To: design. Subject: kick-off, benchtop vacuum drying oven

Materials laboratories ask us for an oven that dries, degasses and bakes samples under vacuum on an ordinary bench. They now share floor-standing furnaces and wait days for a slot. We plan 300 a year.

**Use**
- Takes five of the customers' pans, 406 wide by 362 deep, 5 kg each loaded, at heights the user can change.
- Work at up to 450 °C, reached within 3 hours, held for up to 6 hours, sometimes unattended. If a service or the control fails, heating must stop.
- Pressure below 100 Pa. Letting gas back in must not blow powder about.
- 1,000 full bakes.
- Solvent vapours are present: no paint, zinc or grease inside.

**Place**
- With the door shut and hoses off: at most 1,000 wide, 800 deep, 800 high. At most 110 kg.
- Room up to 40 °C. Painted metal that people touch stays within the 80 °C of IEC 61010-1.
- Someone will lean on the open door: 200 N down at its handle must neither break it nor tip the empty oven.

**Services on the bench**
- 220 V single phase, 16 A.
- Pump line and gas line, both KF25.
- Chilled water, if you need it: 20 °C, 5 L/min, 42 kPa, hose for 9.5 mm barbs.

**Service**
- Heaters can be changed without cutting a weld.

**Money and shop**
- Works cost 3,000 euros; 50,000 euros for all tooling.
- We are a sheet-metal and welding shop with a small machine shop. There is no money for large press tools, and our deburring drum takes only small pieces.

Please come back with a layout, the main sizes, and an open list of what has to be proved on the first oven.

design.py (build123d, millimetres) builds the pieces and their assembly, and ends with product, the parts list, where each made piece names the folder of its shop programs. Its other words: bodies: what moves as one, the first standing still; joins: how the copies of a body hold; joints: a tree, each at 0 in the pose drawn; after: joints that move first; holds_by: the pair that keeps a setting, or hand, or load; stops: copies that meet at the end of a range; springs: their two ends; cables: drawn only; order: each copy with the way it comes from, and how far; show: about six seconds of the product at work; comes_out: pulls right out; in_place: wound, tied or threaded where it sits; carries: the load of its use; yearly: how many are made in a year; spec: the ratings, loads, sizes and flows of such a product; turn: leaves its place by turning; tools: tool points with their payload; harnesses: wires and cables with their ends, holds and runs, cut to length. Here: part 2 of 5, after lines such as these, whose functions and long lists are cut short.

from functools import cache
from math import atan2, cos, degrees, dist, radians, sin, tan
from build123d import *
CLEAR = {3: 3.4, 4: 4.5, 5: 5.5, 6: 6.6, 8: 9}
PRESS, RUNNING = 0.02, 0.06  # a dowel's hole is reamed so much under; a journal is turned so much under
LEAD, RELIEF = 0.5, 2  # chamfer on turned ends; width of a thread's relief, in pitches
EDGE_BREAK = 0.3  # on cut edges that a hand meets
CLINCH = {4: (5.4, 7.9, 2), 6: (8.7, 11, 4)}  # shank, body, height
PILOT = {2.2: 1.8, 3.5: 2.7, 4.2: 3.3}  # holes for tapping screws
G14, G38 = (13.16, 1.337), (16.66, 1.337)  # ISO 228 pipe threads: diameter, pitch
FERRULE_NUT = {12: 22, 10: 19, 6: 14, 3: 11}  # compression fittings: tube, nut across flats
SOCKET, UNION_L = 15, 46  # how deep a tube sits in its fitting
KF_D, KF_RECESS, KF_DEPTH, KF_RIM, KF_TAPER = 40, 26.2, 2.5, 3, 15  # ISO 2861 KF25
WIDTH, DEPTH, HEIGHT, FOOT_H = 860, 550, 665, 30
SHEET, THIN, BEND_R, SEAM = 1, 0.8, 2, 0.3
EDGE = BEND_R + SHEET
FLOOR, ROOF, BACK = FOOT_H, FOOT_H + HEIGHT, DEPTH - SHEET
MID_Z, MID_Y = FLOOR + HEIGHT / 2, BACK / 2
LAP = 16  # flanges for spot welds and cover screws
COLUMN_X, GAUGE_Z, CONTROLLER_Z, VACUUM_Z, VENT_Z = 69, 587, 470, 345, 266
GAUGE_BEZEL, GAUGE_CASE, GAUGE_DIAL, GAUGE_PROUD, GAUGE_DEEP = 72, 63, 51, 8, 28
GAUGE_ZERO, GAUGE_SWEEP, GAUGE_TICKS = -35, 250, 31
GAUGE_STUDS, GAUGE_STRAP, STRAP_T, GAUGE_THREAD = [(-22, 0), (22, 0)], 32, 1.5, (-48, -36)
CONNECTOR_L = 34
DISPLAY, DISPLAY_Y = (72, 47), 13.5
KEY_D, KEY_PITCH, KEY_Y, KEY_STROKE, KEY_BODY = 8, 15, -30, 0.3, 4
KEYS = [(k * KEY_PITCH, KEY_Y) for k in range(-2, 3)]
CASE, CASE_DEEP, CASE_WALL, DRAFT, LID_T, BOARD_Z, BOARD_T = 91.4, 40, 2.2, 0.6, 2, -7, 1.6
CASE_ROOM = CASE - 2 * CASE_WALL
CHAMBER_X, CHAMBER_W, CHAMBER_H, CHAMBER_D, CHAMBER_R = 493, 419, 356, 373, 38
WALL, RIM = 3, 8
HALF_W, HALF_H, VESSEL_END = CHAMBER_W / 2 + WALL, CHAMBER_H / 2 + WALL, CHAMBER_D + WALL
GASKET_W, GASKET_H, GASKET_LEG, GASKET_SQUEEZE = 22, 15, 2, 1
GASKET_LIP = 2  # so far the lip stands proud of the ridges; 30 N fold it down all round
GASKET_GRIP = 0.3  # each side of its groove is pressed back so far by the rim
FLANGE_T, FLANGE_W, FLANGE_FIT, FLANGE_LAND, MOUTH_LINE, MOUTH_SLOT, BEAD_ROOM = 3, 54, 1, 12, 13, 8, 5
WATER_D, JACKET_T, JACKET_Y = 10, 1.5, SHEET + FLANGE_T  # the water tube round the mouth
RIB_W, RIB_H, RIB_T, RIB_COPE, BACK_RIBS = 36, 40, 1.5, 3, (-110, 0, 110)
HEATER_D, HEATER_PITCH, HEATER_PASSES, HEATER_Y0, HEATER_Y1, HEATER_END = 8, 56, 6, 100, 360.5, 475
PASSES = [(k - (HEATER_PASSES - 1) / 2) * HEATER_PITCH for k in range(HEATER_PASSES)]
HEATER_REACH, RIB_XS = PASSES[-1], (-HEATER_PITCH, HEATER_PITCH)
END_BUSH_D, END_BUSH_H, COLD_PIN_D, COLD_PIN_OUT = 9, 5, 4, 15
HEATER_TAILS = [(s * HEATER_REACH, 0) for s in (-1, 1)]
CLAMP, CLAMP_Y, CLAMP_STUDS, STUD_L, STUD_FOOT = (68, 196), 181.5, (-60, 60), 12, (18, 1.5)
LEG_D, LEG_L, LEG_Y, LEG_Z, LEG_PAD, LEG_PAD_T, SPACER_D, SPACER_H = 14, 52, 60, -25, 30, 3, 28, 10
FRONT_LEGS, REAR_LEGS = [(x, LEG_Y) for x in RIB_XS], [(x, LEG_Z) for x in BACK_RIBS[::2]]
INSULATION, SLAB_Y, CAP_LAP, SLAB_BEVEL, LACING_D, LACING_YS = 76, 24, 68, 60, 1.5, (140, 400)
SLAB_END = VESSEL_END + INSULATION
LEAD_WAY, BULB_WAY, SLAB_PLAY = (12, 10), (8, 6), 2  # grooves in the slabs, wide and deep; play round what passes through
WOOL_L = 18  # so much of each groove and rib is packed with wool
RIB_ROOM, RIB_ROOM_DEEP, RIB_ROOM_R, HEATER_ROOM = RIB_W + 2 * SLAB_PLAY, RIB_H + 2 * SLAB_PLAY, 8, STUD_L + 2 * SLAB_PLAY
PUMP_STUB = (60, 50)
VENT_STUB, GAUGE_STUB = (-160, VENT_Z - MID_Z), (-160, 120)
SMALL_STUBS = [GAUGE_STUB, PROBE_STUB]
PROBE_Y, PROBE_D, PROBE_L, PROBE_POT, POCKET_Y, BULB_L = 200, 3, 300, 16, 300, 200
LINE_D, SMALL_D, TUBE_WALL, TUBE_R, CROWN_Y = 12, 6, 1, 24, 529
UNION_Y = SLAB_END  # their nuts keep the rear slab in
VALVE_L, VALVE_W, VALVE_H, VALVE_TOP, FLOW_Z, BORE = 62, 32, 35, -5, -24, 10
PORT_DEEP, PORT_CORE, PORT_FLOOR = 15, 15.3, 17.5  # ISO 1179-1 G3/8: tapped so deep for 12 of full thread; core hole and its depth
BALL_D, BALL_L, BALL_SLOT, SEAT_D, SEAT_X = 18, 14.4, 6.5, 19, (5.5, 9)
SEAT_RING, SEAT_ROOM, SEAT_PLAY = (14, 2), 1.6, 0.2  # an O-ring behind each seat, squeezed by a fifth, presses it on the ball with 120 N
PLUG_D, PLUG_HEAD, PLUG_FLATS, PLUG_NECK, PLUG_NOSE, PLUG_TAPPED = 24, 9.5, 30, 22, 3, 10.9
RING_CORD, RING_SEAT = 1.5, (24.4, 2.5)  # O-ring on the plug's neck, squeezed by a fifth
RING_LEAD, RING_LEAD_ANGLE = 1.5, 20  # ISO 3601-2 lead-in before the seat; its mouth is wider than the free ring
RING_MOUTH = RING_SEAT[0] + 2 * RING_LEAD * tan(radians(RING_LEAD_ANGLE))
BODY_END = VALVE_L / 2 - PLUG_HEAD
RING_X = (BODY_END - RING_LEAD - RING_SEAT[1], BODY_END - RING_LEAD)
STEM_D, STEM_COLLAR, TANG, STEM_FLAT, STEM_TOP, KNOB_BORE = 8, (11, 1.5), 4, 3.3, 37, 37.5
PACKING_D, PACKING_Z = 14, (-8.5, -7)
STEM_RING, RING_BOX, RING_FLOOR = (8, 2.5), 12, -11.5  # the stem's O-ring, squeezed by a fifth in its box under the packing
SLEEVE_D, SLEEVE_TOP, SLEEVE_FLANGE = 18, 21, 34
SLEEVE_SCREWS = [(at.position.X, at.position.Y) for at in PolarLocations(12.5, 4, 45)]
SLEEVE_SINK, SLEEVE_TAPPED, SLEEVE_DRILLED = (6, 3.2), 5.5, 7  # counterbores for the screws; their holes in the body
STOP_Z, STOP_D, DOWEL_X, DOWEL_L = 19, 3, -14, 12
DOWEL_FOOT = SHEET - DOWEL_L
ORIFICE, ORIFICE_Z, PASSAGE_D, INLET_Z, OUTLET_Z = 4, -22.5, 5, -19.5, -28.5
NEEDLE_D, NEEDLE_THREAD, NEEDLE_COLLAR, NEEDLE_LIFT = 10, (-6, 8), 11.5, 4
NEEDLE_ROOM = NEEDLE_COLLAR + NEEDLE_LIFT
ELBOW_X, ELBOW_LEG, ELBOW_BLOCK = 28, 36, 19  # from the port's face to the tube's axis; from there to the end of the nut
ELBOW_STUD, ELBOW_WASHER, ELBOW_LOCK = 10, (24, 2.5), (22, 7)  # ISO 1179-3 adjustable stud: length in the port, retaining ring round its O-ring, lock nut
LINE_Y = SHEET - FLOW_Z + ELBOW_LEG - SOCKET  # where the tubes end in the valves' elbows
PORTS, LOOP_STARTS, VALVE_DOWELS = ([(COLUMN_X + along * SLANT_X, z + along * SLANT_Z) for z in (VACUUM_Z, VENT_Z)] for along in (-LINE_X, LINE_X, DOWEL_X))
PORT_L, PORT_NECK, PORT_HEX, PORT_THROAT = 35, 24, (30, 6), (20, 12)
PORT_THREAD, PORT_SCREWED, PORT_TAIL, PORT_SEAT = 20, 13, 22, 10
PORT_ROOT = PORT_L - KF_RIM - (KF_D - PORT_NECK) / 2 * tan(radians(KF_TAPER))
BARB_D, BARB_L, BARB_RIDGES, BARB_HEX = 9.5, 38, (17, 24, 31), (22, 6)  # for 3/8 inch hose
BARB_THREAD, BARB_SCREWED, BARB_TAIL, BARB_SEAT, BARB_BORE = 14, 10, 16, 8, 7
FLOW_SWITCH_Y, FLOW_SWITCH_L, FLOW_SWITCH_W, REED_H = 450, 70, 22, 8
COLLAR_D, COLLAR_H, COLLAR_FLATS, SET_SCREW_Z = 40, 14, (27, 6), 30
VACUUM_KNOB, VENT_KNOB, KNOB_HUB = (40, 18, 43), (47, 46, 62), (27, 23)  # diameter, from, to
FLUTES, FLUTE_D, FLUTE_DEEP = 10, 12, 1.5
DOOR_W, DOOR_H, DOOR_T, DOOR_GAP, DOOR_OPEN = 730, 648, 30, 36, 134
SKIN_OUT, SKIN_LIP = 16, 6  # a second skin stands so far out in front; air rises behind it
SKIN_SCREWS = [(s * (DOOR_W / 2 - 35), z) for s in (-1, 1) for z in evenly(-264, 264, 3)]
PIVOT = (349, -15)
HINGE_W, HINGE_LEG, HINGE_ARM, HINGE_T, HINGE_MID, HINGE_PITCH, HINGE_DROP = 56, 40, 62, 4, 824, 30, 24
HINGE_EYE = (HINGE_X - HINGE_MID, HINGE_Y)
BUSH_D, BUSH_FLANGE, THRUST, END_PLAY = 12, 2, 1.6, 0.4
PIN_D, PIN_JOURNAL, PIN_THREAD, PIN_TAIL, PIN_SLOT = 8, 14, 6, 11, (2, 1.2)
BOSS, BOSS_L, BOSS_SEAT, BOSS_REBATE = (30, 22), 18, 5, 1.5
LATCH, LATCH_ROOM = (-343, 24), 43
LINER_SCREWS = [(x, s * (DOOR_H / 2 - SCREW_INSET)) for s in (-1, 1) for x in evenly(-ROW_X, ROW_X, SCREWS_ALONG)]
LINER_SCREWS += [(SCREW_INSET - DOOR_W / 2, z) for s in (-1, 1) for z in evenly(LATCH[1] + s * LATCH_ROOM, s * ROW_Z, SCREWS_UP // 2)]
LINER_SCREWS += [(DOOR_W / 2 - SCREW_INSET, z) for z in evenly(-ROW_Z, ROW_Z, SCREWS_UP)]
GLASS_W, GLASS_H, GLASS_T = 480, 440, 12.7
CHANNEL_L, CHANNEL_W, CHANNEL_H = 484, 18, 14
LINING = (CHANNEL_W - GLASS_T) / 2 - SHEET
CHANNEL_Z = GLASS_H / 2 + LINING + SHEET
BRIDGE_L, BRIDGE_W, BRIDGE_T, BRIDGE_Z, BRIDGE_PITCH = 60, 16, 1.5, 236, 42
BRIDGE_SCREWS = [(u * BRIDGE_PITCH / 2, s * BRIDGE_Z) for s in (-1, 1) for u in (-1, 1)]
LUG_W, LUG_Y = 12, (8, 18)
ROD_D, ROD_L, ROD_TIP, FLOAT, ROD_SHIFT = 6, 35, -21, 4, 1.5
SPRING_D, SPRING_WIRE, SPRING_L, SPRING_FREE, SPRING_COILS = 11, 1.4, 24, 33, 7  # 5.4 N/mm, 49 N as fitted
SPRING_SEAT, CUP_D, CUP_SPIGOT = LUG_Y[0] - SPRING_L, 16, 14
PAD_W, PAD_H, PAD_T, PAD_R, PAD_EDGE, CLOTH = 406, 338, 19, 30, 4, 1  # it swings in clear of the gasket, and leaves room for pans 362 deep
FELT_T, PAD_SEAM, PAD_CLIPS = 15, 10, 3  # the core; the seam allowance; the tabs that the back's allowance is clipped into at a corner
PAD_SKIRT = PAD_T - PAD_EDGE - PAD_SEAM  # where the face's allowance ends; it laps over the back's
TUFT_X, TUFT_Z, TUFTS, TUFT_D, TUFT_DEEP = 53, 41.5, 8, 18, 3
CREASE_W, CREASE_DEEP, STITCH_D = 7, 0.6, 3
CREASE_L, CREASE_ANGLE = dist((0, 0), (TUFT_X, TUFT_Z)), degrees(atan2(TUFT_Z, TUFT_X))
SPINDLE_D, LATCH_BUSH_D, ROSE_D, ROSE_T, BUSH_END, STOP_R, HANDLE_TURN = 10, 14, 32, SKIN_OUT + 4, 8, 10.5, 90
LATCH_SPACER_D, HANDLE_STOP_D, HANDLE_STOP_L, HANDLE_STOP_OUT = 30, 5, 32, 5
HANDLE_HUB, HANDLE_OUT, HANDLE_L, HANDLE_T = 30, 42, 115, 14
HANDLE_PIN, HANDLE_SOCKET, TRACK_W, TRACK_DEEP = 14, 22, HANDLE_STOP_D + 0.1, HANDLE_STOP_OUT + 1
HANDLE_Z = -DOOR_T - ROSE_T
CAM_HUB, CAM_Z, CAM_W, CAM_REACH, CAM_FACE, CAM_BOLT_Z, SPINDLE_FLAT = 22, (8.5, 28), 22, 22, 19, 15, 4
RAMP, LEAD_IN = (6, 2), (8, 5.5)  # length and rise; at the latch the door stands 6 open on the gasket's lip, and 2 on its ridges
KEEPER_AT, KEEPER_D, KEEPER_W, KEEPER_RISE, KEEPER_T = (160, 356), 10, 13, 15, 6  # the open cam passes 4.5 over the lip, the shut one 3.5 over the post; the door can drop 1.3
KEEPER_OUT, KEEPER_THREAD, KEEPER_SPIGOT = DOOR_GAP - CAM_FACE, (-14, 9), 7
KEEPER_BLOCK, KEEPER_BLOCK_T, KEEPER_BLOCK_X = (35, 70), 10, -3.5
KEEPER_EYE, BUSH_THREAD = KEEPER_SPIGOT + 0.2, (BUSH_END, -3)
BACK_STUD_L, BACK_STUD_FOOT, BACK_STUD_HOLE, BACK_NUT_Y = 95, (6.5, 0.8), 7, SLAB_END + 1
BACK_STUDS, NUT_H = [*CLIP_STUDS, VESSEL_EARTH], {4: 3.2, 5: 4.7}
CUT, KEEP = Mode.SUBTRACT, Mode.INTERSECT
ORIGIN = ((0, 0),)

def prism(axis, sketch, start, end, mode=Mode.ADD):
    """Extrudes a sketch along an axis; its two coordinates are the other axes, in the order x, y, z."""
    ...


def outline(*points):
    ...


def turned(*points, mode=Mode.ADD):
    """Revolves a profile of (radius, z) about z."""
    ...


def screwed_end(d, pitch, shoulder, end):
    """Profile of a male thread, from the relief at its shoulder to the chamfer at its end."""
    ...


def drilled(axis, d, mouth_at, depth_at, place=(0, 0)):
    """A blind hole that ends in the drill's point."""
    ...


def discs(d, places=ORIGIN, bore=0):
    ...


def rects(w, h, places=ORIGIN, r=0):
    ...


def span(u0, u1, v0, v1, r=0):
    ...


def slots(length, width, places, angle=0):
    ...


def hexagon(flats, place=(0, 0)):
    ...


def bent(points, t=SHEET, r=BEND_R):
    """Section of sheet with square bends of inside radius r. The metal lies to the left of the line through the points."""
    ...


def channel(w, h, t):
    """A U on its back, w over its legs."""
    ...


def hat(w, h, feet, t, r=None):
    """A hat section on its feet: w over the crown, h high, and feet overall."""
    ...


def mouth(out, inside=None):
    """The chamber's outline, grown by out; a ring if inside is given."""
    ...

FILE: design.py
def make_gasket():
    """Moulded whole. Its groove grips the rim, and its skirt hides the mouth screws. Two ridges bear the glass under vacuum;
    the third is a thin lip, which the door's springs fold down and the air then presses on the glass."""
    w, h, leg, screw, grip, tip = GASKET_W, GASKET_H, -GASKET_LEG, WALL + MOUTH_LINE, GASKET_GRIP, GASKET_H + GASKET_LIP
    lip = [(w, h - 3.5), (15, h - 3.5), (w, tip - 1), (w - 0.5, tip), (14, h - 2.5)]
    ridges = [(12, h), (9, h), (7, h - 2.5), (5, h), (0.5, h), (leg, h - 3)]
    back = [(leg, 1), (grip, 1), (grip, RIM), (WALL - grip, RIM), (WALL - grip, 0), (screw - 4.5, 0), (screw - 4.5, 3), (screw + 4.5, 3), (screw + 4.5, 0), (w, 0)]
    with BuildSketch() as section:
        add(outline(*lip, *ridges, *back))
        for corners, r in (([lip[0], lip[-1], *ridges], 1.5), ([lip[1]], 0.5)):
            fillet([section.vertices().sort_by_distance(corner)[0] for corner in corners], r)
    with BuildPart() as p:
        sweep(Pos(CHAMBER_W / 2, 0) * (Plane.XZ * section.sketch), mouth(0).face().outer_wire())
    return p.part


def make_heater():  # 64.5 ohms, 1.5 W/cm2; its front bends lie round the clamps' troughs, its rear bends round the ribs, and its last 100 stay cold
    r = HEATER_PITCH / 2
    with BuildPart() as p:
        with BuildLine(mode=Mode.PRIVATE) as path:
            for x in PASSES:
                Line((x, HEATER_Y0), (x, HEATER_END if abs(x) == HEATER_REACH else HEATER_Y1))
            for k, x in enumerate(PASSES[:-1]):
                y, bulge = (HEATER_Y1, r) if k % 2 else (HEATER_Y0, -r)
                ThreePointArc((x, y), (x + r, y + bulge), (x + 2 * r, y))
        sweep(Pos(-HEATER_REACH, HEATER_END) * (Plane.XZ * discs(HEATER_D)), path.wire())
        prism("Y", discs(END_BUSH_D, HEATER_TAILS), HEATER_END, HEATER_END + END_BUSH_H)
        prism("Y", discs(COLD_PIN_D, HEATER_TAILS), HEATER_END, HEATER_END + COLD_PIN_OUT)
    return p.part


def make_heater_clamp():  # its trough seats on the studs' feet, and its wings hold two passes to the wall
    high = HEATER_D + THIN - STUD_FOOT[1]
    with BuildPart() as p:
        prism("Y", Pos(0, high) * Rot(0, 0, 180) * hat(CLAMP[0] / 2, high, CLAMP[0], THIN), -CLAMP[1] / 2, CLAMP[1] / 2)
        prism("Z", slots(8, CLEAR[5], [(0, y) for y in CLAMP_STUDS], 90), 0, THIN, CUT)
    return p.part


def heater_room():
    """Its front wall hooks the slab on the heater's bends; behind them the heater has room to grow."""
    half, bend = HEATER_REACH + HEATER_D, (HEATER_PITCH + HEATER_D) / 2
    return span(-half, half, HEATER_Y0 - bend - 0.5, HEATER_Y1 + bend + 2 * SLAB_PLAY, 12)


def slab_board(half, bevel=0):
    with BuildPart() as p:
        prism("Z", span(-half, half, SLAB_Y, SLAB_END), 0, INSULATION)
        if bevel:
            chamfer(p.edges().filter_by(Axis.Y).group_by(Axis.Z)[-1], bevel)
    return p.part


def cap_board():
    """For the top and the bottom: it laps the side slabs, and its bevels leave its full thickness over the vessel's round corners."""
    return slab_board(HALF_W + CAP_LAP, SLAB_BEVEL)


def wall_slab(board):
    """Insulation over one wall, hollowed for its ribs and heater."""
    add(board)
    prism("Z", heater_room(), 0, HEATER_ROOM, CUT)
    for x in RIB_XS:
        prism("Z", span(x - RIB_ROOM / 2, x + RIB_ROOM / 2, 0, VESSEL_END + RIB_ROOM_R, RIB_ROOM_R), 0, RIB_ROOM_DEEP, CUT)
    prism("Y", rects(LEAD_WAY[0], 2 * LEAD_WAY[1], HEATER_TAILS), HEATER_Y1, SLAB_END, CUT)


def make_top_slab():
    with BuildPart() as p:
        wall_slab(cap_board())
    return p.part


def make_bottom_slab():
    with BuildPart() as p:
        wall_slab(cap_board())
        prism("Z", discs(LEG_D + 2 * BEAD_ROOM, FRONT_LEGS), 0, INSULATION, CUT)
    return p.part


def make_side_slab():
    with BuildPart() as p:
        wall_slab(slab_board(HALF_H))
        prism("Y", rects(BULB_WAY[0], 2 * BULB_WAY[1]), HEATER_Y1, SLAB_END, CUT)
    return p.part


def make_right_slab():
    with BuildPart() as p:
        wall_slab(slab_board(HALF_H))
    return p.part


def rib_space(inset):
    """What a rib encloses, measured so far in from its outside."""
    with BuildSketch() as s:
        add(span(inset - RIB_W / 2, RIB_W / 2 - inset, 0, RIB_H - inset))
        fillet(s.vertices().group_by(Axis.Y)[-1], 2 * RIB_T - inset)
    return s.sketch


# Wool shuts every way into and between the heaters' rooms, so that no air rises through them.
def make_rib_wool():  # rammed into a rib
    with BuildPart() as p:
        prism("Y", rib_space(RIB_T), 0, WOOL_L)
    return p.part


def make_groove_wool():  # laid over a rib, and squeezed by the slab
    with BuildPart() as p:
        prism("Y", span(-RIB_ROOM / 2, RIB_ROOM / 2, 0, RIB_ROOM_DEEP), 0, WOOL_L)
        prism("Y", rib_space(0), 0, WOOL_L, CUT)
    return p.part


def make_tail_wool():  # laid over a heater's cold end
    with BuildPart() as p:
        prism("Y", span(-LEAD_WAY[0] / 2, LEAD_WAY[0] / 2, 0, LEAD_WAY[1]), 0, WOOL_L)
        prism("Y", slots(2 * HEATER_D, HEATER_D, ORIGIN, 90), 0, WOOL_L, CUT)
    return p.part


def make_leg_wool():  # stuffed in round a leg
    return tube(LEG_D + 2 * BEAD_ROOM, WOOL_L, LEG_D)


def make_corner_wool():  # stuffed between a round corner of the vessel and the slabs; its origin is where they meet
    r = CHAMBER_R + WALL
    with BuildPart() as p:
        prism("Y", span(-0.8 * r, 0, -0.8 * r, 0), SLAB_Y, VESSEL_END)
        prism("Y", discs(2 * r, [(-r, -r)]), SLAB_Y, VESSEL_END, CUT)
    return p.part


def make_rear_slab():
    with BuildPart() as p:
        prism("Y", rects(2 * HALF_W, 2 * HALF_H), 0, INSULATION)
        prism("Y", rects(RIB_ROOM, 2 * HALF_H, [(x, 0) for x in BACK_RIBS]), 0, RIB_ROOM_DEEP, CUT)
        prism("Y", discs(LINE_D + SLAB_PLAY, [PUMP_STUB, VENT_STUB]), 0, INSULATION, CUT)
        prism("Y", discs(SMALL_D + SLAB_PLAY, SMALL_STUBS), 0, INSULATION, CUT)
        prism("Y", discs(LEG_D + 2 * BEAD_ROOM, REAR_LEGS), 0, INSULATION, CUT)
        prism("Y", discs(BACK_STUD_HOLE, BACK_STUDS), 0, INSULATION, CUT)
    return p.part


def make_lacing_wire():
    side, tip, top = HALF_W + INSULATION, HALF_W + CAP_LAP, HALF_H + INSULATION
    quarter = [(side, HALF_H), (tip, top - SLAB_BEVEL), (tip - SLAB_BEVEL, top)]
    half = quarter + [(-x, z) for x, z in quarter[::-1]]
    with BuildSketch() as girth:
        add(outline(*half, *[(-x, -z) for x, z in half]))
        offset(amount=LACING_D / 2, kind=Kind.INTERSECTION)
        fillet(girth.vertices(), 1)
    with BuildPart() as p:
        sweep(Pos(side + LACING_D / 2, 0) * (Plane.XZ * discs(LACING_D)), girth.wire())
    return p.part


# ================================================================ pipework
LOOPS = {  # each runs back from the control bay, across behind the insulation, and forward to its stub
    name: (start, (CHAMBER_X + stub[0], MID_Z + stub[1]))
    for name, start, stub in (
        ("pump", LOOP_STARTS[0], PUMP_STUB),
        ("vent", LOOP_STARTS[1], VENT_STUB),
        ("gauge", (COLUMN_X, GAUGE_Z), GAUGE_STUB),
    )
}


def tube(d, length, bore=None):
    with BuildPart() as p:
        prism("Z", discs(d, bore=bore or d - 2 * TUBE_WALL), 0, length)
    return p.part


def loop_legs(name):
    """From the control bay back to the crown, across, and forward to the union."""
    start = CONNECTOR_L - GAUGE_THREAD[1] - SOCKET if name == "gauge" else LINE_Y
    return CROWN_Y - start, dist(*LOOPS[name]), CROWN_Y - (UNION_Y + UNION_L - SOCKET)


def loop(name, d):
    near, across, far = loop_legs(name)
    with BuildPart() as p:
        with BuildLine() as path:
            FilletPolyline((0, -near), (0, 0), (across, 0), (across, -far), radius=TUBE_R)
        sweep(Pos(0, -near) * (Plane.XZ * discs(d, bore=d - 2 * TUBE_WALL)), path.wire())
    return p.part


def make_pump_loop():
    return loop("pump", LINE_D)


def make_vent_loop():
    return loop("vent", LINE_D)


def make_gauge_loop():
    return loop("gauge", SMALL_D)


def make_line_stub():
    return tube(LINE_D, UNION_Y + SOCKET - CHAMBER_D)


def make_small_stub():
    return tube(SMALL_D, UNION_Y + SOCKET - CHAMBER_D)


def make_bulb_pocket():
    return tube(SMALL_D, UNION_Y + SOCKET - POCKET_Y)


def make_port_tube():
    return tube(LINE_D, DEPTH - PORT_SEAT - LINE_Y)


def make_outlet_nipple():
    return tube(WATER_D, BACK - BARB_SEAT - (FLOW_SWITCH_Y + FLOW_SWITCH_L - SOCKET))


def make_kf_port():
    """Bulkhead with a KF25 flange."""
    neck, tail = PORT_NECK / 2, LINE_D / 2 + 2
    with BuildPart() as p:
        turned((0, -PORT_TAIL), (tail, -PORT_TAIL), (tail, -PORT_SCREWED), *screwed_end(PORT_THREAD, 1.5, 0, -PORT_SCREWED)[::-1],
               (neck, 0), (neck, PORT_ROOT), (KF_D / 2, PORT_L - KF_RIM), (KF_D / 2, PORT_L), (0, PORT_L))
        prism("Z", hexagon(PORT_HEX[0]), 0, PORT_HEX[1])
        prism("Z", discs(BORE), -PORT_TAIL, PORT_L, CUT)
        drilled("Z", PORT_THROAT[0], PORT_L, PORT_THROAT[1])
        prism("Z", discs(KF_RECESS), PORT_L - KF_DEPTH, PORT_L, CUT)
        chamfer(p.edges().group_by(Axis.Z)[-1], EDGE_BREAK)
        prism("Z", discs(LINE_D + 0.1), -PORT_TAIL, -PORT_SEAT, CUT)
    return p.part


def make_water_barb():
    r, tail, rise = BARB_D / 2, WATER_D / 2 + 1.5, 0.6
    ridges = [point for z in BARB_RIDGES for point in ((r, z - rise), (r + rise, z))]
    with BuildPart() as p:
        turned((0, -BARB_TAIL), (tail, -BARB_TAIL), (tail, 0), *screwed_end(BARB_THREAD, 1, 0, BARB_SCREWED), (r, BARB_SCREWED), *ridges, (r - 0.25, BARB_L), (0, BARB_L))
        prism("Z", hexagon(BARB_HEX[0]), -BARB_HEX[1], 0)
        prism("Z", discs(BARB_BORE), -BARB_TAIL, BARB_L, CUT)
        prism("Z", discs(WATER_D + 0.1), -BARB_TAIL, -BARB_SEAT, CUT)
    return p.part


def ferrule_end(axis, d, start, place=(0, 0)):
    """Nut and tube socket of a compression fitting."""
    prism(axis, hexagon(FERRULE_NUT[d], place), start, start + SOCKET)
    prism(axis, discs(d, [place]), start, start + SOCKET, CUT)


def make_union(first, second):
    with BuildPart() as p:
        prism("Z", discs(first + 4), SOCKET, UNION_L - SOCKET)
        prism("Z", hexagon(FERRULE_NUT[first] - 2), UNION_L / 2 - 4, UNION_L / 2 + 4)
        ferrule_end("Z", first, 0)
        ferrule_end("Z", second, UNION_L - SOCKET)
        prism("Z", discs(first - 2 * TUBE_WALL), SOCKET, UNION_L - SOCKET, CUT)
    return p.part


def make_valve_elbow():
    corner = (ELBOW_X, 0)
    with BuildPart() as p:
        prism("X", discs(G38[0]), -ELBOW_STUD, ELBOW_X)
        prism("X", discs(ELBOW_WASHER[0]), 0, ELBOW_WASHER[1])
        prism("X", hexagon(ELBOW_LOCK[0]), ELBOW_WASHER[1], ELBOW_WASHER[1] + ELBOW_LOCK[1])
        prism("Z", rects(ELBOW_BLOCK, ELBOW_BLOCK, [corner]), -ELBOW_BLOCK / 2, ELBOW_BLOCK / 2)
        prism("Z", discs(16, [corner]), SOCKET - ELBOW_LEG, 0)
        ferrule_end("Z", LINE_D, -ELBOW_LEG, corner)
        prism("X", discs(BORE), -ELBOW_STUD, ELBOW_X, CUT)
        prism("Z", discs(BORE + 0.4, [corner]), -ELBOW_LEG, 6, CUT)
    return p.part


def make_flow_switch():
    """In the return, so that it counts only water that has been round the mouth. When it opens, the controller drops the contactor and sounds its alarm.
    The return hose runs open to the tank."""
    with BuildPart() as p:
        prism("Z", rects(FLOW_SWITCH_W, FLOW_SWITCH_W, r=2), SOCKET, FLOW_SWITCH_L - SOCKET)
        prism("Z", span(0, FLOW_SWITCH_W / 2 + REED_H, -REED_H / 2, REED_H / 2), SOCKET + 4, FLOW_SWITCH_L - SOCKET - 4)
        ferrule_end("Z", WATER_D, 0)
        ferrule_end("Z", WATER_D, FLOW_SWITCH_L - SOCKET)
        prism("Z", discs(WATER_D - 2 * TUBE_WALL), SOCKET, FLOW_SWITCH_L - SOCKET, CUT)
    return p.part


def make_gauge_connector():
    with BuildPart() as p:
        prism("Z", hexagon(19), SOCKET - CONNECTOR_L, 0)
        ferrule_end("Z", SMALL_D, -CONNECTOR_L)
        prism("Z", discs(G14[0]), -13, 0, CUT)
        prism("Z", discs(4), -CONNECTOR_L, 0, CUT)
    return p.part


# ================================================================ valves: z along the stem from the back of the front sheet, flow along x
def pipe_port(axis, mouth_at, place):
    inward = -1 if mouth_at > 0 else 1
    for d, deep in ((G38[0], PORT_DEEP), (PORT_CORE, PORT_FLOOR)):
        prism(axis, discs(d, [place]), *sorted([mouth_at, mouth_at + inward * deep]), CUT)


def valve_block(end):
    """What both bodies share: the left port, the packing box, and the holes for the sleeve's screws and dowel."""
    prism("X", span(-VALVE_W / 2, VALVE_W / 2, VALVE_TOP - VALVE_H, VALVE_TOP), -VALVE_L / 2, end)
    pipe_port("X", -VALVE_L / 2, (0, FLOW_Z))
    for d, floor in ((PACKING_D, PACKING_Z[0]), (RING_BOX, RING_FLOOR), (STEM_D + 0.2, ORIFICE_Z)):
        prism("Z", discs(d), floor, VALVE_TOP, CUT)
    prism("Z", discs(3, SLEEVE_SCREWS), VALVE_TOP - SLEEVE_TAPPED, VALVE_TOP, CUT)
    for place in SLEEVE_SCREWS:
        drilled("Z", 2.5, VALVE_TOP, VALVE_TOP - SLEEVE_DRILLED, place)
    prism("Z", discs(STOP_D - PRESS, [(DOWEL_X, 0)]), DOWEL_FOOT, VALVE_TOP, CUT)
    drilled("Z", STOP_D - 0.2, VALVE_TOP, DOWEL_FOOT - 1, (DOWEL_X, 0))


def make_ball_body():
    with BuildPart() as p:
        valve_block(BODY_END)
        for d, start in ((BORE, -VALVE_L / 2), (SEAT_D, -SEAT_X[1]), (PLUG_D - 1, SEAT_X[1]), (PLUG_D, BODY_END - PLUG_TAPPED), (RING_SEAT[0], RING_X[0])):
            prism("X", discs(d, [(0, FLOW_Z)]), start, BODY_END, CUT)
        with Locations(Pos(RING_X[1], 0, FLOW_Z) * Rot(0, 90, 0)):
            Cone(RING_SEAT[0] / 2, RING_MOUTH / 2, RING_LEAD, align=(Align.CENTER, Align.CENTER, Align.MIN), mode=CUT)
        prism("Z", discs(STEM_COLLAR[0] + 0.2), RING_FLOOR - STEM_COLLAR[1] - 0.1, RING_FLOOR, CUT)
    return p.part


def make_ball_plug():  # its nose squeezes the seats' O-rings
    neck, r, start, (groove, land) = PLUG_NECK / 2, PLUG_D / 2, SEAT_X[1] + PLUG_NOSE, RING_X
    with BuildPart() as p:
        turned((0, SEAT_X[1]), (neck, SEAT_X[1]), (neck, start - 0.5), (r, start + 0.5), (r, groove), (neck, groove), (neck, land), (r, land), (r, BODY_END), (0, BODY_END))
        prism("Z", hexagon(PLUG_FLATS), BODY_END, VALVE_L / 2)
        prism("Z", discs(BORE), 0, VALVE_L / 2, CUT)
        pipe_port("Z", VALVE_L / 2, (0, 0))
    return p.part


def make_ball_seat():  # it floats on the O-ring round its spigot
    with BuildPart() as p:
        prism("Z", discs(SEAT_D, bore=BORE), SEAT_X[0], SEAT_X[1] - SEAT_ROOM)
        prism("Z", discs(SEAT_RING[0], bore=BORE), SEAT_X[0], SEAT_X[1] - SEAT_PLAY)
        Sphere(BALL_D / 2 - PRESS, mode=CUT)
    return p.part


def make_ball():  # bored along z; the stem's slot lies at +y
    with BuildPart() as p:
        Sphere(BALL_D / 2)
        prism("Z", discs(2 * BALL_D, bore=BORE), -BALL_L / 2, BALL_L / 2, KEEP)
        prism("X", span(BALL_SLOT, BALL_D, -TANG / 2, TANG / 2), -BALL_D, BALL_D, CUT)
    return p.part


def knob_flat():
    prism("X", span(STEM_FLAT, STEM_D, SET_SCREW_Z - 4, STEM_TOP), -STEM_D, STEM_D, CUT)


def turned_stem():
    with BuildPart() as p:
        prism("Z", discs(STEM_D - RUNNING), FLOW_Z + BALL_SLOT + 0.2, STEM_TOP)
        chamfer(p.edges().group_by(Axis.Z)[-1], LEAD)
        prism("Z", discs(STEM_COLLAR[0]), RING_FLOOR - STEM_COLLAR[1], RING_FLOOR)
    return p.part


def make_ball_stem():  # its collar keeps it under the packing
    with BuildPart() as p:
        add(turned_stem())
        prism("Z", rects(STEM_D, TANG + 0.1, [(0, -TANG), (0, TANG)]), FLOW_Z, FLOW_Z + BALL_D / 2, CUT)
        prism("X", discs(STOP_D - PRESS, [(0, STOP_Z)]), -STEM_D, STEM_D, CUT)
        knob_flat()
    return p.part


def sleeve():
    """Bonnet and panel bush in one. Its flange is screwed down on the body, and the dowel keys it to body and panel; its thread carries the collar."""
    bore, nose, r, rim = STEM_D / 2, PACKING_D / 2 - 0.05, SLEEVE_D / 2, SLEEVE_FLANGE / 2
    with BuildPart() as p:
        turned((bore, PACKING_Z[1]), (nose, PACKING_Z[1]), (nose, VALVE_TOP), (rim, VALVE_TOP), (rim, 0), (r, 0), (r, SHEET), *screwed_end(SLEEVE_D, 1, SHEET, SLEEVE_TOP), (bore, SLEEVE_TOP))
        prism("Z", discs(CLEAR[3], SLEEVE_SCREWS), VALVE_TOP, 0, CUT)
        prism("Z", discs(SLEEVE_SINK[0], SLEEVE_SCREWS), -SLEEVE_SINK[1], 0, CUT)
        prism("Z", discs(STOP_D + 0.1, [(DOWEL_X, 0)]), VALVE_TOP, 0, CUT)
    return p.part


def make_ball_sleeve():  # the notch stops the cross pin after a quarter turn
    with BuildPart() as p:
        add(sleeve())
        prism("Z", span(-STOP_D / 2, SLEEVE_D, -STOP_D / 2, SLEEVE_D), STOP_Z - 2, SLEEVE_TOP, CUT)
    return p.part


def make_packing():  # backs the stem's O-ring; it is tight on the stem
    return tube(PACKING_D, PACKING_Z[1] - PACKING_Z[0], STEM_D - RUNNING - 2 * PRESS)


def make_needle_body():  # the chamber's side lies under the seat, so the shut needle parts it from the stem's seal
    with BuildPart() as p:
        valve_block(VALVE_L / 2)
        pipe_port("X", VALVE_L / 2, (0, FLOW_Z))
        drilled("X", PASSAGE_D, -VALVE_L / 2, 0, (0, INLET_Z))
        drilled("X", PASSAGE_D, VALVE_L / 2, 1 - ORIFICE, (0, OUTLET_Z))
        prism("Z", discs(ORIFICE), OUTLET_Z, ORIFICE_Z, CUT)
    return p.part


def make_needle():  # M10 x 1 above the packing
    r, crest, root, (low, high) = (STEM_D - RUNNING) / 2, NEEDLE_D / 2, NEEDLE_D / 2 - 0.65, NEEDLE_THREAD
    with BuildPart() as p:
        turned((0, ORIFICE_Z - 3), (ORIFICE / 2 - 1.2, ORIFICE_Z - 3), (ORIFICE / 2 + 1, ORIFICE_Z + 2.5), (ORIFICE / 2 + 1, -18), (r, -16),
               (r, low), (root, low), (crest, low + 0.65), (crest, high), (root, high), (root, NEEDLE_COLLAR), (r, NEEDLE_COLLAR), (r, STEM_TOP - LEAD), (r - LEAD, STEM_TOP), (0, STEM_TOP))
        knob_flat()
    return p.part


def make_needle_sleeve():  # its lip stops the needle's collar after four turns
    with BuildPart() as p:
        add(sleeve())
        prism("Z", discs(NEEDLE_D - 1), PACKING_Z[1], NEEDLE_ROOM, CUT)
        prism("Z", discs(NEEDLE_D), PACKING_Z[1], NEEDLE_ROOM - RELIEF, CUT)
    return p.part


def make_valve_collar():
    """Panel nut of either valve."""
    with BuildPart() as p:
        turned((SLEEVE_D / 2, 0), (COLLAR_D / 2, 0), (COLLAR_D / 2, 4), (14, COLLAR_H), (SLEEVE_D / 2, COLLAR_H))
        prism("Z", rects(COLLAR_D, COLLAR_FLATS[0], [(0, -COLLAR_FLATS[0]), (0, COLLAR_FLATS[0])]), COLLAR_H - COLLAR_FLATS[1], COLLAR_H, CUT)  # for a spanner
    return p.part


def fluted_grip(d, z0, z1):
    with BuildPart() as p:
        prism("Z", discs(d), z0, z1)
        fillet(p.edges().group_by(Axis.Z)[-1], 3)
        prism("Z", discs(FLUTE_D, PolarLocations((d + FLUTE_D) / 2 - FLUTE_DEEP, FLUTES, 90).local_locations), z0, z1, CUT)
    return p.part


def knob_bore():
    drilled("Z", STEM_D - 0.2, 0, KNOB_BORE + 1)
    prism("Z", discs(STEM_D), 0, KNOB_BORE, CUT)
    prism("Y", discs(4, [(0, SET_SCREW_Z)]), 0, COLLAR_D, CUT)


def make_vacuum_knob():
    with BuildPart() as p:
        add(fluted_grip(*VACUUM_KNOB))
        prism("Z", discs(SLEEVE_D + 2), 0, SLEEVE_TOP + 1, CUT)
        knob_bore()
    return p.part


def make_vent_knob():
    with BuildPart() as p:
        add(fluted_grip(*VENT_KNOB))
        prism("Z", discs(KNOB_HUB[0]), KNOB_HUB[1], VENT_KNOB[1])
        knob_bore()
    return p.part


# ================================================================ door
def make_door_pan():
    w, h, skin, lip, edge = DOOR_W / 2, DOOR_H / 2, -DOOR_T, -SHEET, 2 * SHEET
    with BuildPart() as p:
        prism("Z", bent([(LAP - w, lip), (-w, lip), (-w, skin), (w, skin), (w, lip), (w - LAP, lip)], r=SHEET), edge - h, h - edge)
        prism("X", bent([(lip, h), (skin, h), (skin, -h), (lip, -h)], r=SHEET), edge - w, w - edge)
        prism("Y", rects(SHEET, DOOR_H, [(s * (w - SHEET / 2), 0) for s in (-1, 1)]), skin + edge, lip - edge)  # ears that close the corners
        prism("Y", discs(PILOT[3.5], LINER_SCREWS), lip - SHEET, lip, CUT)
        prism("Y", discs(LATCH_BUSH_D + 0.2, [LATCH]), skin, skin + SHEET, CUT)
        prism("Y", discs(CLINCH[4][0], SKIN_SCREWS), skin, skin + SHEET, CUT)
        prism("Y", Pos(0, STOP_R) * discs(HANDLE_STOP_D + 0.2, [LATCH]), skin, skin + SHEET, CUT)
        prism("Y", Pos(0, STOP_R / 2) * rects(HANDLE_STOP_D + 0.2, STOP_R, [LATCH]), skin, skin + SHEET, CUT)  # the stop pin keys the bush here
        prism("Y", discs(LATCH_SPACER_D + 1, [LATCH]), lip - SHEET, lip, CUT)
        prism("Z", discs(PIN_D + 0.5, [PIVOT]), -h, h, CUT)
    return p.part


def make_door_skin():  # the one that people touch; its lips stiffen it, and leave the gap open above and below
    w, h, front = DOOR_W / 2, DOOR_H / 2, -DOOR_T - SKIN_OUT
    with BuildPart() as p:
        prism("X", bent([(front + SKIN_LIP, h), (front, h), (front, -h), (front + SKIN_LIP, -h)], r=SHEET), -w, w)
        prism("Y", discs(CLEAR[4], SKIN_SCREWS), front, front + SHEET, CUT)
        prism("Y", discs(ROSE_D + 1, [LATCH]), front, front + SHEET, CUT)
    return p.part


def make_skin_spacer():  # between the door's two skins, round a screw; sawn from square bar, which gives its weld a broad seat
    with BuildPart() as p:
        prism("Z", rects(12, 12), 0, SKIN_OUT - SHEET)
        prism("Z", discs(6), 0, SKIN_OUT - SHEET, CUT)
    return p.part


def make_hot_mark():
    with BuildPart() as p:
        prism("Z", rects(50, 50, r=3), 0, 0.3)
    return p.part


def make_door_lip():  # welded inside the pan's top and bottom; it takes the liner's screws
    reach, leg, h, lip = DOOR_W / 2 - LAP - SEAM, PIVOT[0] - LAP, DOOR_H / 2 - SHEET, -SHEET
    with BuildPart() as p:
        prism("X", bent([(lip, h - LAP), (lip, h), (lip - LAP, h)], r=SHEET), -leg, leg)
        prism("Y", span(-reach, reach, h - LAP, h - EDGE), lip - SHEET, lip)
        prism("Y", discs(PILOT[3.5], LINER_SCREWS), lip - SHEET, lip, CUT)
    return p.part


def make_door_liner():
    with BuildPart() as p:
        prism("Y", rects(DOOR_W - 2, DOOR_H - 2, r=2), -SHEET, 0)
        for opening in (
            discs(4, LINER_SCREWS),
            discs(CLINCH[4][0], BRIDGE_SCREWS),
            discs(CUP_SPIGOT + 0.1, [(0, -BRIDGE_Z), (0, BRIDGE_Z)]),
            discs(LATCH_BUSH_D + 0.2, [LATCH]),
        ):
            prism("Y", opening, -SHEET, 0, CUT)
    return p.part


def make_hinge_boss():  # a block in the pan's corner, welded to skin, side and end; the pin's journal seats in it, so that the thread carries no bending
    half, skin = BOSS[0] / 2, SHEET - DOOR_T - PIVOT[1]
    with BuildPart() as p:
        prism("Z", span(-half, half, skin, skin + BOSS[1], 2), 0, BOSS_L)
        prism("X", span(skin, skin + BOSS_REBATE, 0, BOSS_REBATE), -half, half, CUT)  # for the pan's bend
        prism("Z", discs(PIN_D), 0, BOSS_SEAT, CUT)
        prism("Z", discs(PIN_THREAD), 0, BOSS_L, CUT)
    return p.part


def make_hinge_bush():
    with BuildPart() as p:
        prism("Z", discs(BUSH_D, bore=PIN_D), 0, HINGE_T)
        prism("Z", discs(16, bore=PIN_D), HINGE_T, HINGE_T + BUSH_FLANGE)
    return p.part


def make_lower_hinge():
    half = HINGE_W / 2
    with BuildPart() as p:
        prism("X", bent([(-HINGE_ARM, 0), (0, 0), (0, HINGE_LEG)], HINGE_T, HINGE_T + 1), -half, half)
        fillet(p.edges().filter_by(Axis.Z).group_by(Axis.Y)[0], 5)
        fillet(p.edges().filter_by(Axis.Y).group_by(Axis.Z)[-1], 3)
        prism("Y", discs(CLEAR[6], [(s * HINGE_PITCH / 2, HINGE_DROP) for s in (-1, 1)]), -HINGE_T, 0, CUT)
        prism("Z", discs(BUSH_D - PRESS, [HINGE_EYE]), 0, HINGE_T, CUT)
    return p.part


def make_upper_hinge():
    lower = make_lower_hinge()
    with BuildPart() as p:
        mirror(lower, Plane.XY)
    return p.part


def make_hinge_pin():  # headless, and flush with its bracket; its origin is on the shoulder
    r, top = (PIN_D - RUNNING) / 2, -PIN_JOURNAL
    with BuildPart() as p:
        turned((0, top), (r - LEAD, top), (r, top + LEAD), (r, 0), *screwed_end(PIN_THREAD, 1, 0, PIN_TAIL), (0, PIN_TAIL))
        prism("Z", rects(PIN_D, PIN_SLOT[0]), top, top + PIN_SLOT[1], CUT)
    return p.part


def make_glass_plate():
    with BuildPart() as p:
        prism("Y", rects(GLASS_W, GLASS_H, r=2), 0, GLASS_T)
    return p.part


def make_glass_rail():
    with BuildPart() as p:
        prism("X", span(-CHANNEL_W / 2, CHANNEL_W / 2, 0, CHANNEL_H), -CHANNEL_L / 2, CHANNEL_L / 2)
        prism("X", span(SHEET - CHANNEL_W / 2, CHANNEL_W / 2 - SHEET, SHEET, CHANNEL_H), -CHANNEL_L / 2, CHANNEL_L / 2, CUT)
    return p.part


def make_rail_lining():  # keeps the glass off the metal
    half = GLASS_T / 2
    with BuildPart() as p:
        prism("X", span(-half - LINING, half + LINING, 0, CHANNEL_H - 2), -GLASS_W / 2, GLASS_W / 2)
        chamfer(p.edges().filter_by(Axis.X).group_by(Axis.Z)[0], SHEET)
        prism("X", span(-half, half, LINING, CHANNEL_H), -GLASS_W / 2, GLASS_W / 2, CUT)
    return p.part

def make_rail_lug():
    """Stands on the middle of a rail and floats under the bridge. Its origin is on the guide rod's axis."""
    with BuildPart() as p:
        prism("Y", span(-LUG_W / 2, LUG_W / 2, -BRIDGE_W / 2, BRIDGE_Z - CHANNEL_Z), *LUG_Y)
        prism("Y", discs(ROD_D - PRESS), *LUG_Y, CUT)
    return p.part


def make_glass_bridge():
    with BuildPart() as p:
        prism("Y", hat(LUG_W + 3 + 2 * BRIDGE_T, LUG_Y[1] + BRIDGE_T, BRIDGE_L, BRIDGE_T), -BRIDGE_W / 2, BRIDGE_W / 2)
        ends = p.edges().filter_by(Axis.Z).group_by(Axis.X)
        fillet(ends[0] + ends[-1], 3)
        prism("Z", discs(CLEAR[4], [(-BRIDGE_PITCH / 2, 0), (BRIDGE_PITCH / 2, 0)]), 0, BRIDGE_T, CUT)
    return p.part


def make_spring_cup():  # seats the spring, guides the rod and stops it
    floor = ROD_TIP - FLOAT
    with BuildPart() as p:
        turned((0, floor - 2), (CUP_D / 2, floor - 2), (CUP_D / 2, -SHEET), (CUP_SPIGOT / 2, -SHEET), (CUP_SPIGOT / 2, 0), (0, 0))
        prism("Z", discs(SPRING_D + 1), SPRING_SEAT, 0, CUT)
        prism("Z", discs(ROD_D + 0.2), floor, 0, CUT)
    return p.part


def rod_slot():
    return slots(ROD_D + 0.2 + 2 * ROD_SHIFT, ROD_D + 0.2, ORIGIN, 90)


def make_slotted_cup():  # the upper one: it takes up the scatter in the glass's height
    cup = make_spring_cup()
    with BuildPart() as p:
        add(cup)
        prism("Z", rod_slot(), ROD_TIP - FLOAT, 0, CUT)
    return p.part


@cache
def quilt_stitch():
    """The dents of one cross stitch: four tufts and the two creases between them."""
    with BuildPart() as p:
        with Locations((0, 0, -TUFT_DEEP)), GridLocations(TUFT_X, TUFT_Z, 2, 2):
            Cone(STITCH_D / 2, TUFT_D / 2, TUFT_DEEP, align=(Align.CENTER, Align.CENTER, Align.MIN))
        for s in (-1, 1):
            extrude(Rot(0, 0, s * CREASE_ANGLE) * (Plane.YZ * outline((-CREASE_W / 2, 0), (0, -CREASE_DEEP), (CREASE_W / 2, 0))), amount=CREASE_L / 2, both=True)
    return p.part


@cache
def cushion(inset):
    """The quilted face with its seam allowance turned down, less a skin so thick."""
    under = CLOTH + inset
    with BuildPart() as p:
        prism("Z", rects(PAD_W - 2 * under, PAD_H - 2 * under, r=PAD_R - under), PAD_SKIRT, PAD_T - inset)
        fillet(p.edges().group_by(Axis.Z)[-1], PAD_EDGE - inset)
        stitch = quilt_stitch()
        with Locations((0, 0, PAD_T - inset)), GridLocations(2 * TUFT_X, 2 * TUFT_Z, TUFTS // 2, TUFTS // 2):
            add(stitch, mode=CUT)
    return p.part


# The pad is a boxed cushion of three flat-cut panels. The raw edges of face and back lie inside the gusset, and are sewn through it.
def make_pad_back():
    fold = 2 * CLOTH
    hubs = [Vector(u * (PAD_W / 2 - PAD_R), v * (PAD_H / 2 - PAD_R)) for u, v in ((1, 1), (-1, 1), (-1, -1), (1, -1))]
    corners = [hub + Vector(PAD_R - 2 * CLOTH - fold, 0).rotate(Axis.Z, 90 * (k + n / PAD_CLIPS)) for k, hub in enumerate(hubs) for n in range(PAD_CLIPS + 1)]
    tab = bent([(-fold, CLOTH + PAD_SEAM), (-fold, 0), (CLOTH, 0)], CLOTH, CLOTH)
    with BuildPart() as p:
        prism("Z", outline(*corners), 0, CLOTH)
        for start, end in zip(corners, corners[1:] + corners[:1]):
            across = Plane((start + end) / 2, x_dir=(end - start).rotate(Axis.Z, 90), z_dir=end - start)
            extrude(across * tab, amount=((end - start).length - CLOTH) / 2, both=True)
    return p.part


def make_pad_gusset():
    """A strip round the rim; its ends lap at the bottom."""
    w, h = PAD_W / 2, PAD_H / 2
    with BuildPart() as p:
        prism("Z", bent([(-PAD_SEAM, -h), (w, -h), (w, h), (-w, h), (-w, -h - CLOTH - 0.1), (PAD_SEAM, -h - CLOTH - 0.1)], CLOTH, PAD_R - CLOTH), 0, PAD_T - PAD_EDGE)
    return p.part


def make_pad_core():  # the stitches draw the face down on it
    inset = 3 * CLOTH
    with BuildPart() as p:
        prism("Z", rects(PAD_W - 2 * inset, PAD_H - 2 * inset, r=PAD_R + PAD_SEAM / 2), CLOTH, CLOTH + FELT_T)
    return p.part


def make_pad_cover():
    with BuildPart() as p:
        add(cushion(0))
        add(cushion(CLOTH), mode=CUT)
    return p.part


# ---------------------------------------------------------------- latch: z along the spindle toward the cabinet, y upward
def make_latch_bush():
    with BuildPart() as p:
        turned((SPINDLE_D / 2, HANDLE_Z), (ROSE_D / 2 - 1, HANDLE_Z), (ROSE_D / 2, HANDLE_Z + 1), (ROSE_D / 2, -DOOR_T),
               (LATCH_BUSH_D / 2, -DOOR_T), (LATCH_BUSH_D / 2, BUSH_END - 0.75), (LATCH_BUSH_D / 2 - 0.75, BUSH_END), (SPINDLE_D / 2, BUSH_END))
        prism("Z", discs(HANDLE_STOP_D - PRESS, [(0, STOP_R)]), HANDLE_Z, -DOOR_T, CUT)
    return p.part


def make_latch_spacer():  # fills the door between the bush's rose and its nut
    with BuildPart() as p:
        prism("Z", discs(LATCH_SPACER_D, bore=LATCH_BUSH_D + 0.5), SHEET - DOOR_T, -SHEET)
        prism("Z", discs(HANDLE_STOP_D + 0.5, [(0, STOP_R)]), -DOOR_T, 0, CUT)
    return p.part


def make_latch_spindle():
    with BuildPart() as p:
        prism("Z", discs(SPINDLE_D - RUNNING), HANDLE_Z - HANDLE_SOCKET, CAM_Z[1])
        chamfer(p.edges().filter_by(GeomType.CIRCLE), LEAD)
        prism("X", discs(4 - PRESS, [(0, HANDLE_Z - HANDLE_PIN)]), -SPINDLE_D, SPINDLE_D, CUT)
        prism("X", span(SPINDLE_FLAT, SPINDLE_D, CAM_BOLT_Z - 4, CAM_BOLT_Z + 4), -SPINDLE_D, SPINDLE_D, CUT)
    return p.part


def cam_casting():
    """The lead-in on its edge finds the keeper's lip, and the ramp draws the door in against the glass's springs."""
    half = CAM_W / 2
    knee = (half - LEAD_IN[0], CAM_FACE + RAMP[1])
    with BuildPart() as p:
        prism("Z", span(-half, half, -CAM_REACH - 1, -4), CAM_FACE, CAM_Z[1])
        prism("Z", discs(2 * CAM_REACH), *CAM_Z, KEEP)
        prism("Y", outline((knee[0] - RAMP[0], CAM_FACE), (half, CAM_FACE), (half, knee[1] + LEAD_IN[1]), knee), -CAM_REACH, 0, CUT)
        prism("Z", discs(CAM_HUB), *CAM_Z)
        hub = p.faces().filter_by(GeomType.CYLINDER).sort_by(SortBy.AREA)[-1]
        fillet(hub.edges().filter_by_position(Axis.Z, CAM_FACE - 1, CAM_Z[1] - 0.1).filter_by_position(Axis.Y, -CAM_HUB, -1), 0.5)
    return p.part


def make_latch_cam():
    with BuildPart() as p:
        add(cam_casting())
        prism("Z", discs(SPINDLE_D), *CAM_Z, CUT)
        prism("Y", discs(6, [(0, CAM_BOLT_Z)]), 0, CAM_HUB, CUT)
    return p.part


def handle_casting():
    front = -HANDLE_OUT
    with BuildPart() as p:
        with BuildSketch(Plane.XY.offset(front + 1)) as lever:
            add(outline((-HANDLE_HUB / 2 + 1, 0), (-11, -HANDLE_L), (11, -HANDLE_L), (HANDLE_HUB / 2 - 1, 0)))
            fillet(lever.vertices().group_by(Axis.Y)[0], 9)
        extrude(amount=HANDLE_T)
        fillet(p.edges().filter_by(Axis.Z, reverse=True).filter_by_position(Axis.Y, -HANDLE_L - 1, -1), 3)
        prism("Z", discs(HANDLE_HUB), front, 0)
        chamfer(p.edges().group_by(Axis.Z)[0], 0.5)
    return p.part


def stop_track():
    with BuildSketch() as s:
        with BuildLine(mode=Mode.PRIVATE) as track:
            CenterArc((0, 0), STOP_R, 90, HANDLE_TURN)
        SlotArc(track.edge(), TRACK_W)
    return s.sketch


def make_door_handle():
    with BuildPart() as p:
        add(handle_casting())
        drilled("Z", SPINDLE_D - 0.2, 0, -HANDLE_SOCKET - 2)
        prism("Z", discs(SPINDLE_D), -HANDLE_SOCKET - 1, 0, CUT)
        prism("X", discs(4 - PRESS, [(0, -HANDLE_PIN)]), -HANDLE_HUB, HANDLE_HUB, CUT)
        prism("Z", stop_track(), -TRACK_DEEP, 0, CUT)
    return p.part


def make_keeper_post():
    """Screwed in or out by whole turns of 1 and locked by its nut, it sets how hard the door shuts."""
    r, spigot, tail = KEEPER_D / 2, KEEPER_SPIGOT / 2, KEEPER_THREAD[0]
    with BuildPart() as p:
        turned((0, tail), (r - 1, tail), (r, tail + 1), (r, KEEPER_OUT), (spigot, KEEPER_OUT), (spigot, KEEPER_OUT + KEEPER_T), (0, KEEPER_OUT + KEEPER_T))
    return p.part


def make_keeper_block():  # behind the front, it leads the keeper's pull to the partition's fold
    with BuildPart() as p:
        prism("Z", rects(*KEEPER_BLOCK, [(KEEPER_BLOCK_X, 0)]), -KEEPER_BLOCK_T, 0)
        prism("Z", discs(KEEPER_D), -KEEPER_BLOCK_T, 0, CUT)
    return p.part


def make_keeper_lip():
    with BuildPart() as p:
        prism("Z", span(-KEEPER_W / 2, KEEPER_W / 2, -7, KEEPER_RISE, 3), 0, KEEPER_T)
        prism("Z", discs(KEEPER_EYE), 0, KEEPER_T, CUT)
    return p.part


# ================================================================ gauge, controller and switch: z out of the front
def make_gauge_case():
    with BuildPart() as p:
        prism("Z", discs(GAUGE_CASE), -GAUGE_DEEP, GAUGE_PROUD)
        fillet(p.edges().group_by(Axis.Z)[-1], 4)
        prism("Z", discs(GAUGE_BEZEL), 0, 2.5)
        prism("Z", discs(GAUGE_DIAL), 1, GAUGE_PROUD, CUT)
        prism("Z", discs(2.1), -6, 1, CUT)
        prism("Z", rects(14, 14), GAUGE_THREAD[1], -GAUGE_DEEP)
        prism("Z", discs(G14[0], bore=4), *GAUGE_THREAD)
        prism("Z", discs(4, GAUGE_STUDS), -GAUGE_DEEP - 16, -GAUGE_DEEP)
    return p.part


def make_gauge_dial():
    with BuildPart() as p:
        prism("Z", discs(GAUGE_DIAL, bore=3), 1, 2)
        with BuildSketch(Plane.XY.offset(2)):
            with PolarLocations(GAUGE_DIAL / 2 - 3.5, GAUGE_TICKS, GAUGE_ZERO, GAUGE_SWEEP, endpoint=True):
                Rectangle(3, 0.5)
            with PolarLocations(GAUGE_DIAL / 2 - 4.5, GAUGE_TICKS // 5 + 1, GAUGE_ZERO, GAUGE_SWEEP, endpoint=True):
                Rectangle(5, 0.9)
        extrude(amount=-0.3, mode=CUT)
    return p.part


def make_gauge_pointer():
    with BuildPart() as p:
        prism("Z", outline((-9, -1.2), (21, -0.4), (21, 0.4), (-9, 1.2)), 3, 3.5)
        prism("Z", discs(5, [(0, 0), (-9, 0)]), 3, 3.5)
        prism("Z", discs(2), -6, 3)
    return p.part


def make_gauge_window():
    with BuildPart() as p:
        prism("Z", discs(GAUGE_DIAL), GAUGE_PROUD - 3, GAUGE_PROUD - 1)
    return p.part


def make_gauge_strap():
    with BuildPart() as p:
        prism("Y", channel(GAUGE_BEZEL, GAUGE_STRAP - SHEET, STRAP_T), -15, 15)
        prism("Z", discs(21), 0, STRAP_T, CUT)
        prism("Z", discs(CLEAR[4], GAUGE_STUDS), 0, STRAP_T, CUT)
    return p.part


def face_openings(z0, z1):
    prism("Z", rects(DISPLAY[0] + 0.6, DISPLAY[1] + 0.6, [(0, DISPLAY_Y)]), z0, z1, CUT)
    prism("Z", discs(KEY_D + 0.6, KEYS), z0, z1, CUT)


def case_room():
    with BuildPart() as p:
        extrude(rects(CASE_ROOM, CASE_ROOM, r=1.5), -CASE_DEEP, taper=-DRAFT)
        fillet(p.edges().group_by(Axis.Z)[-1], 0.8)
    return p.part
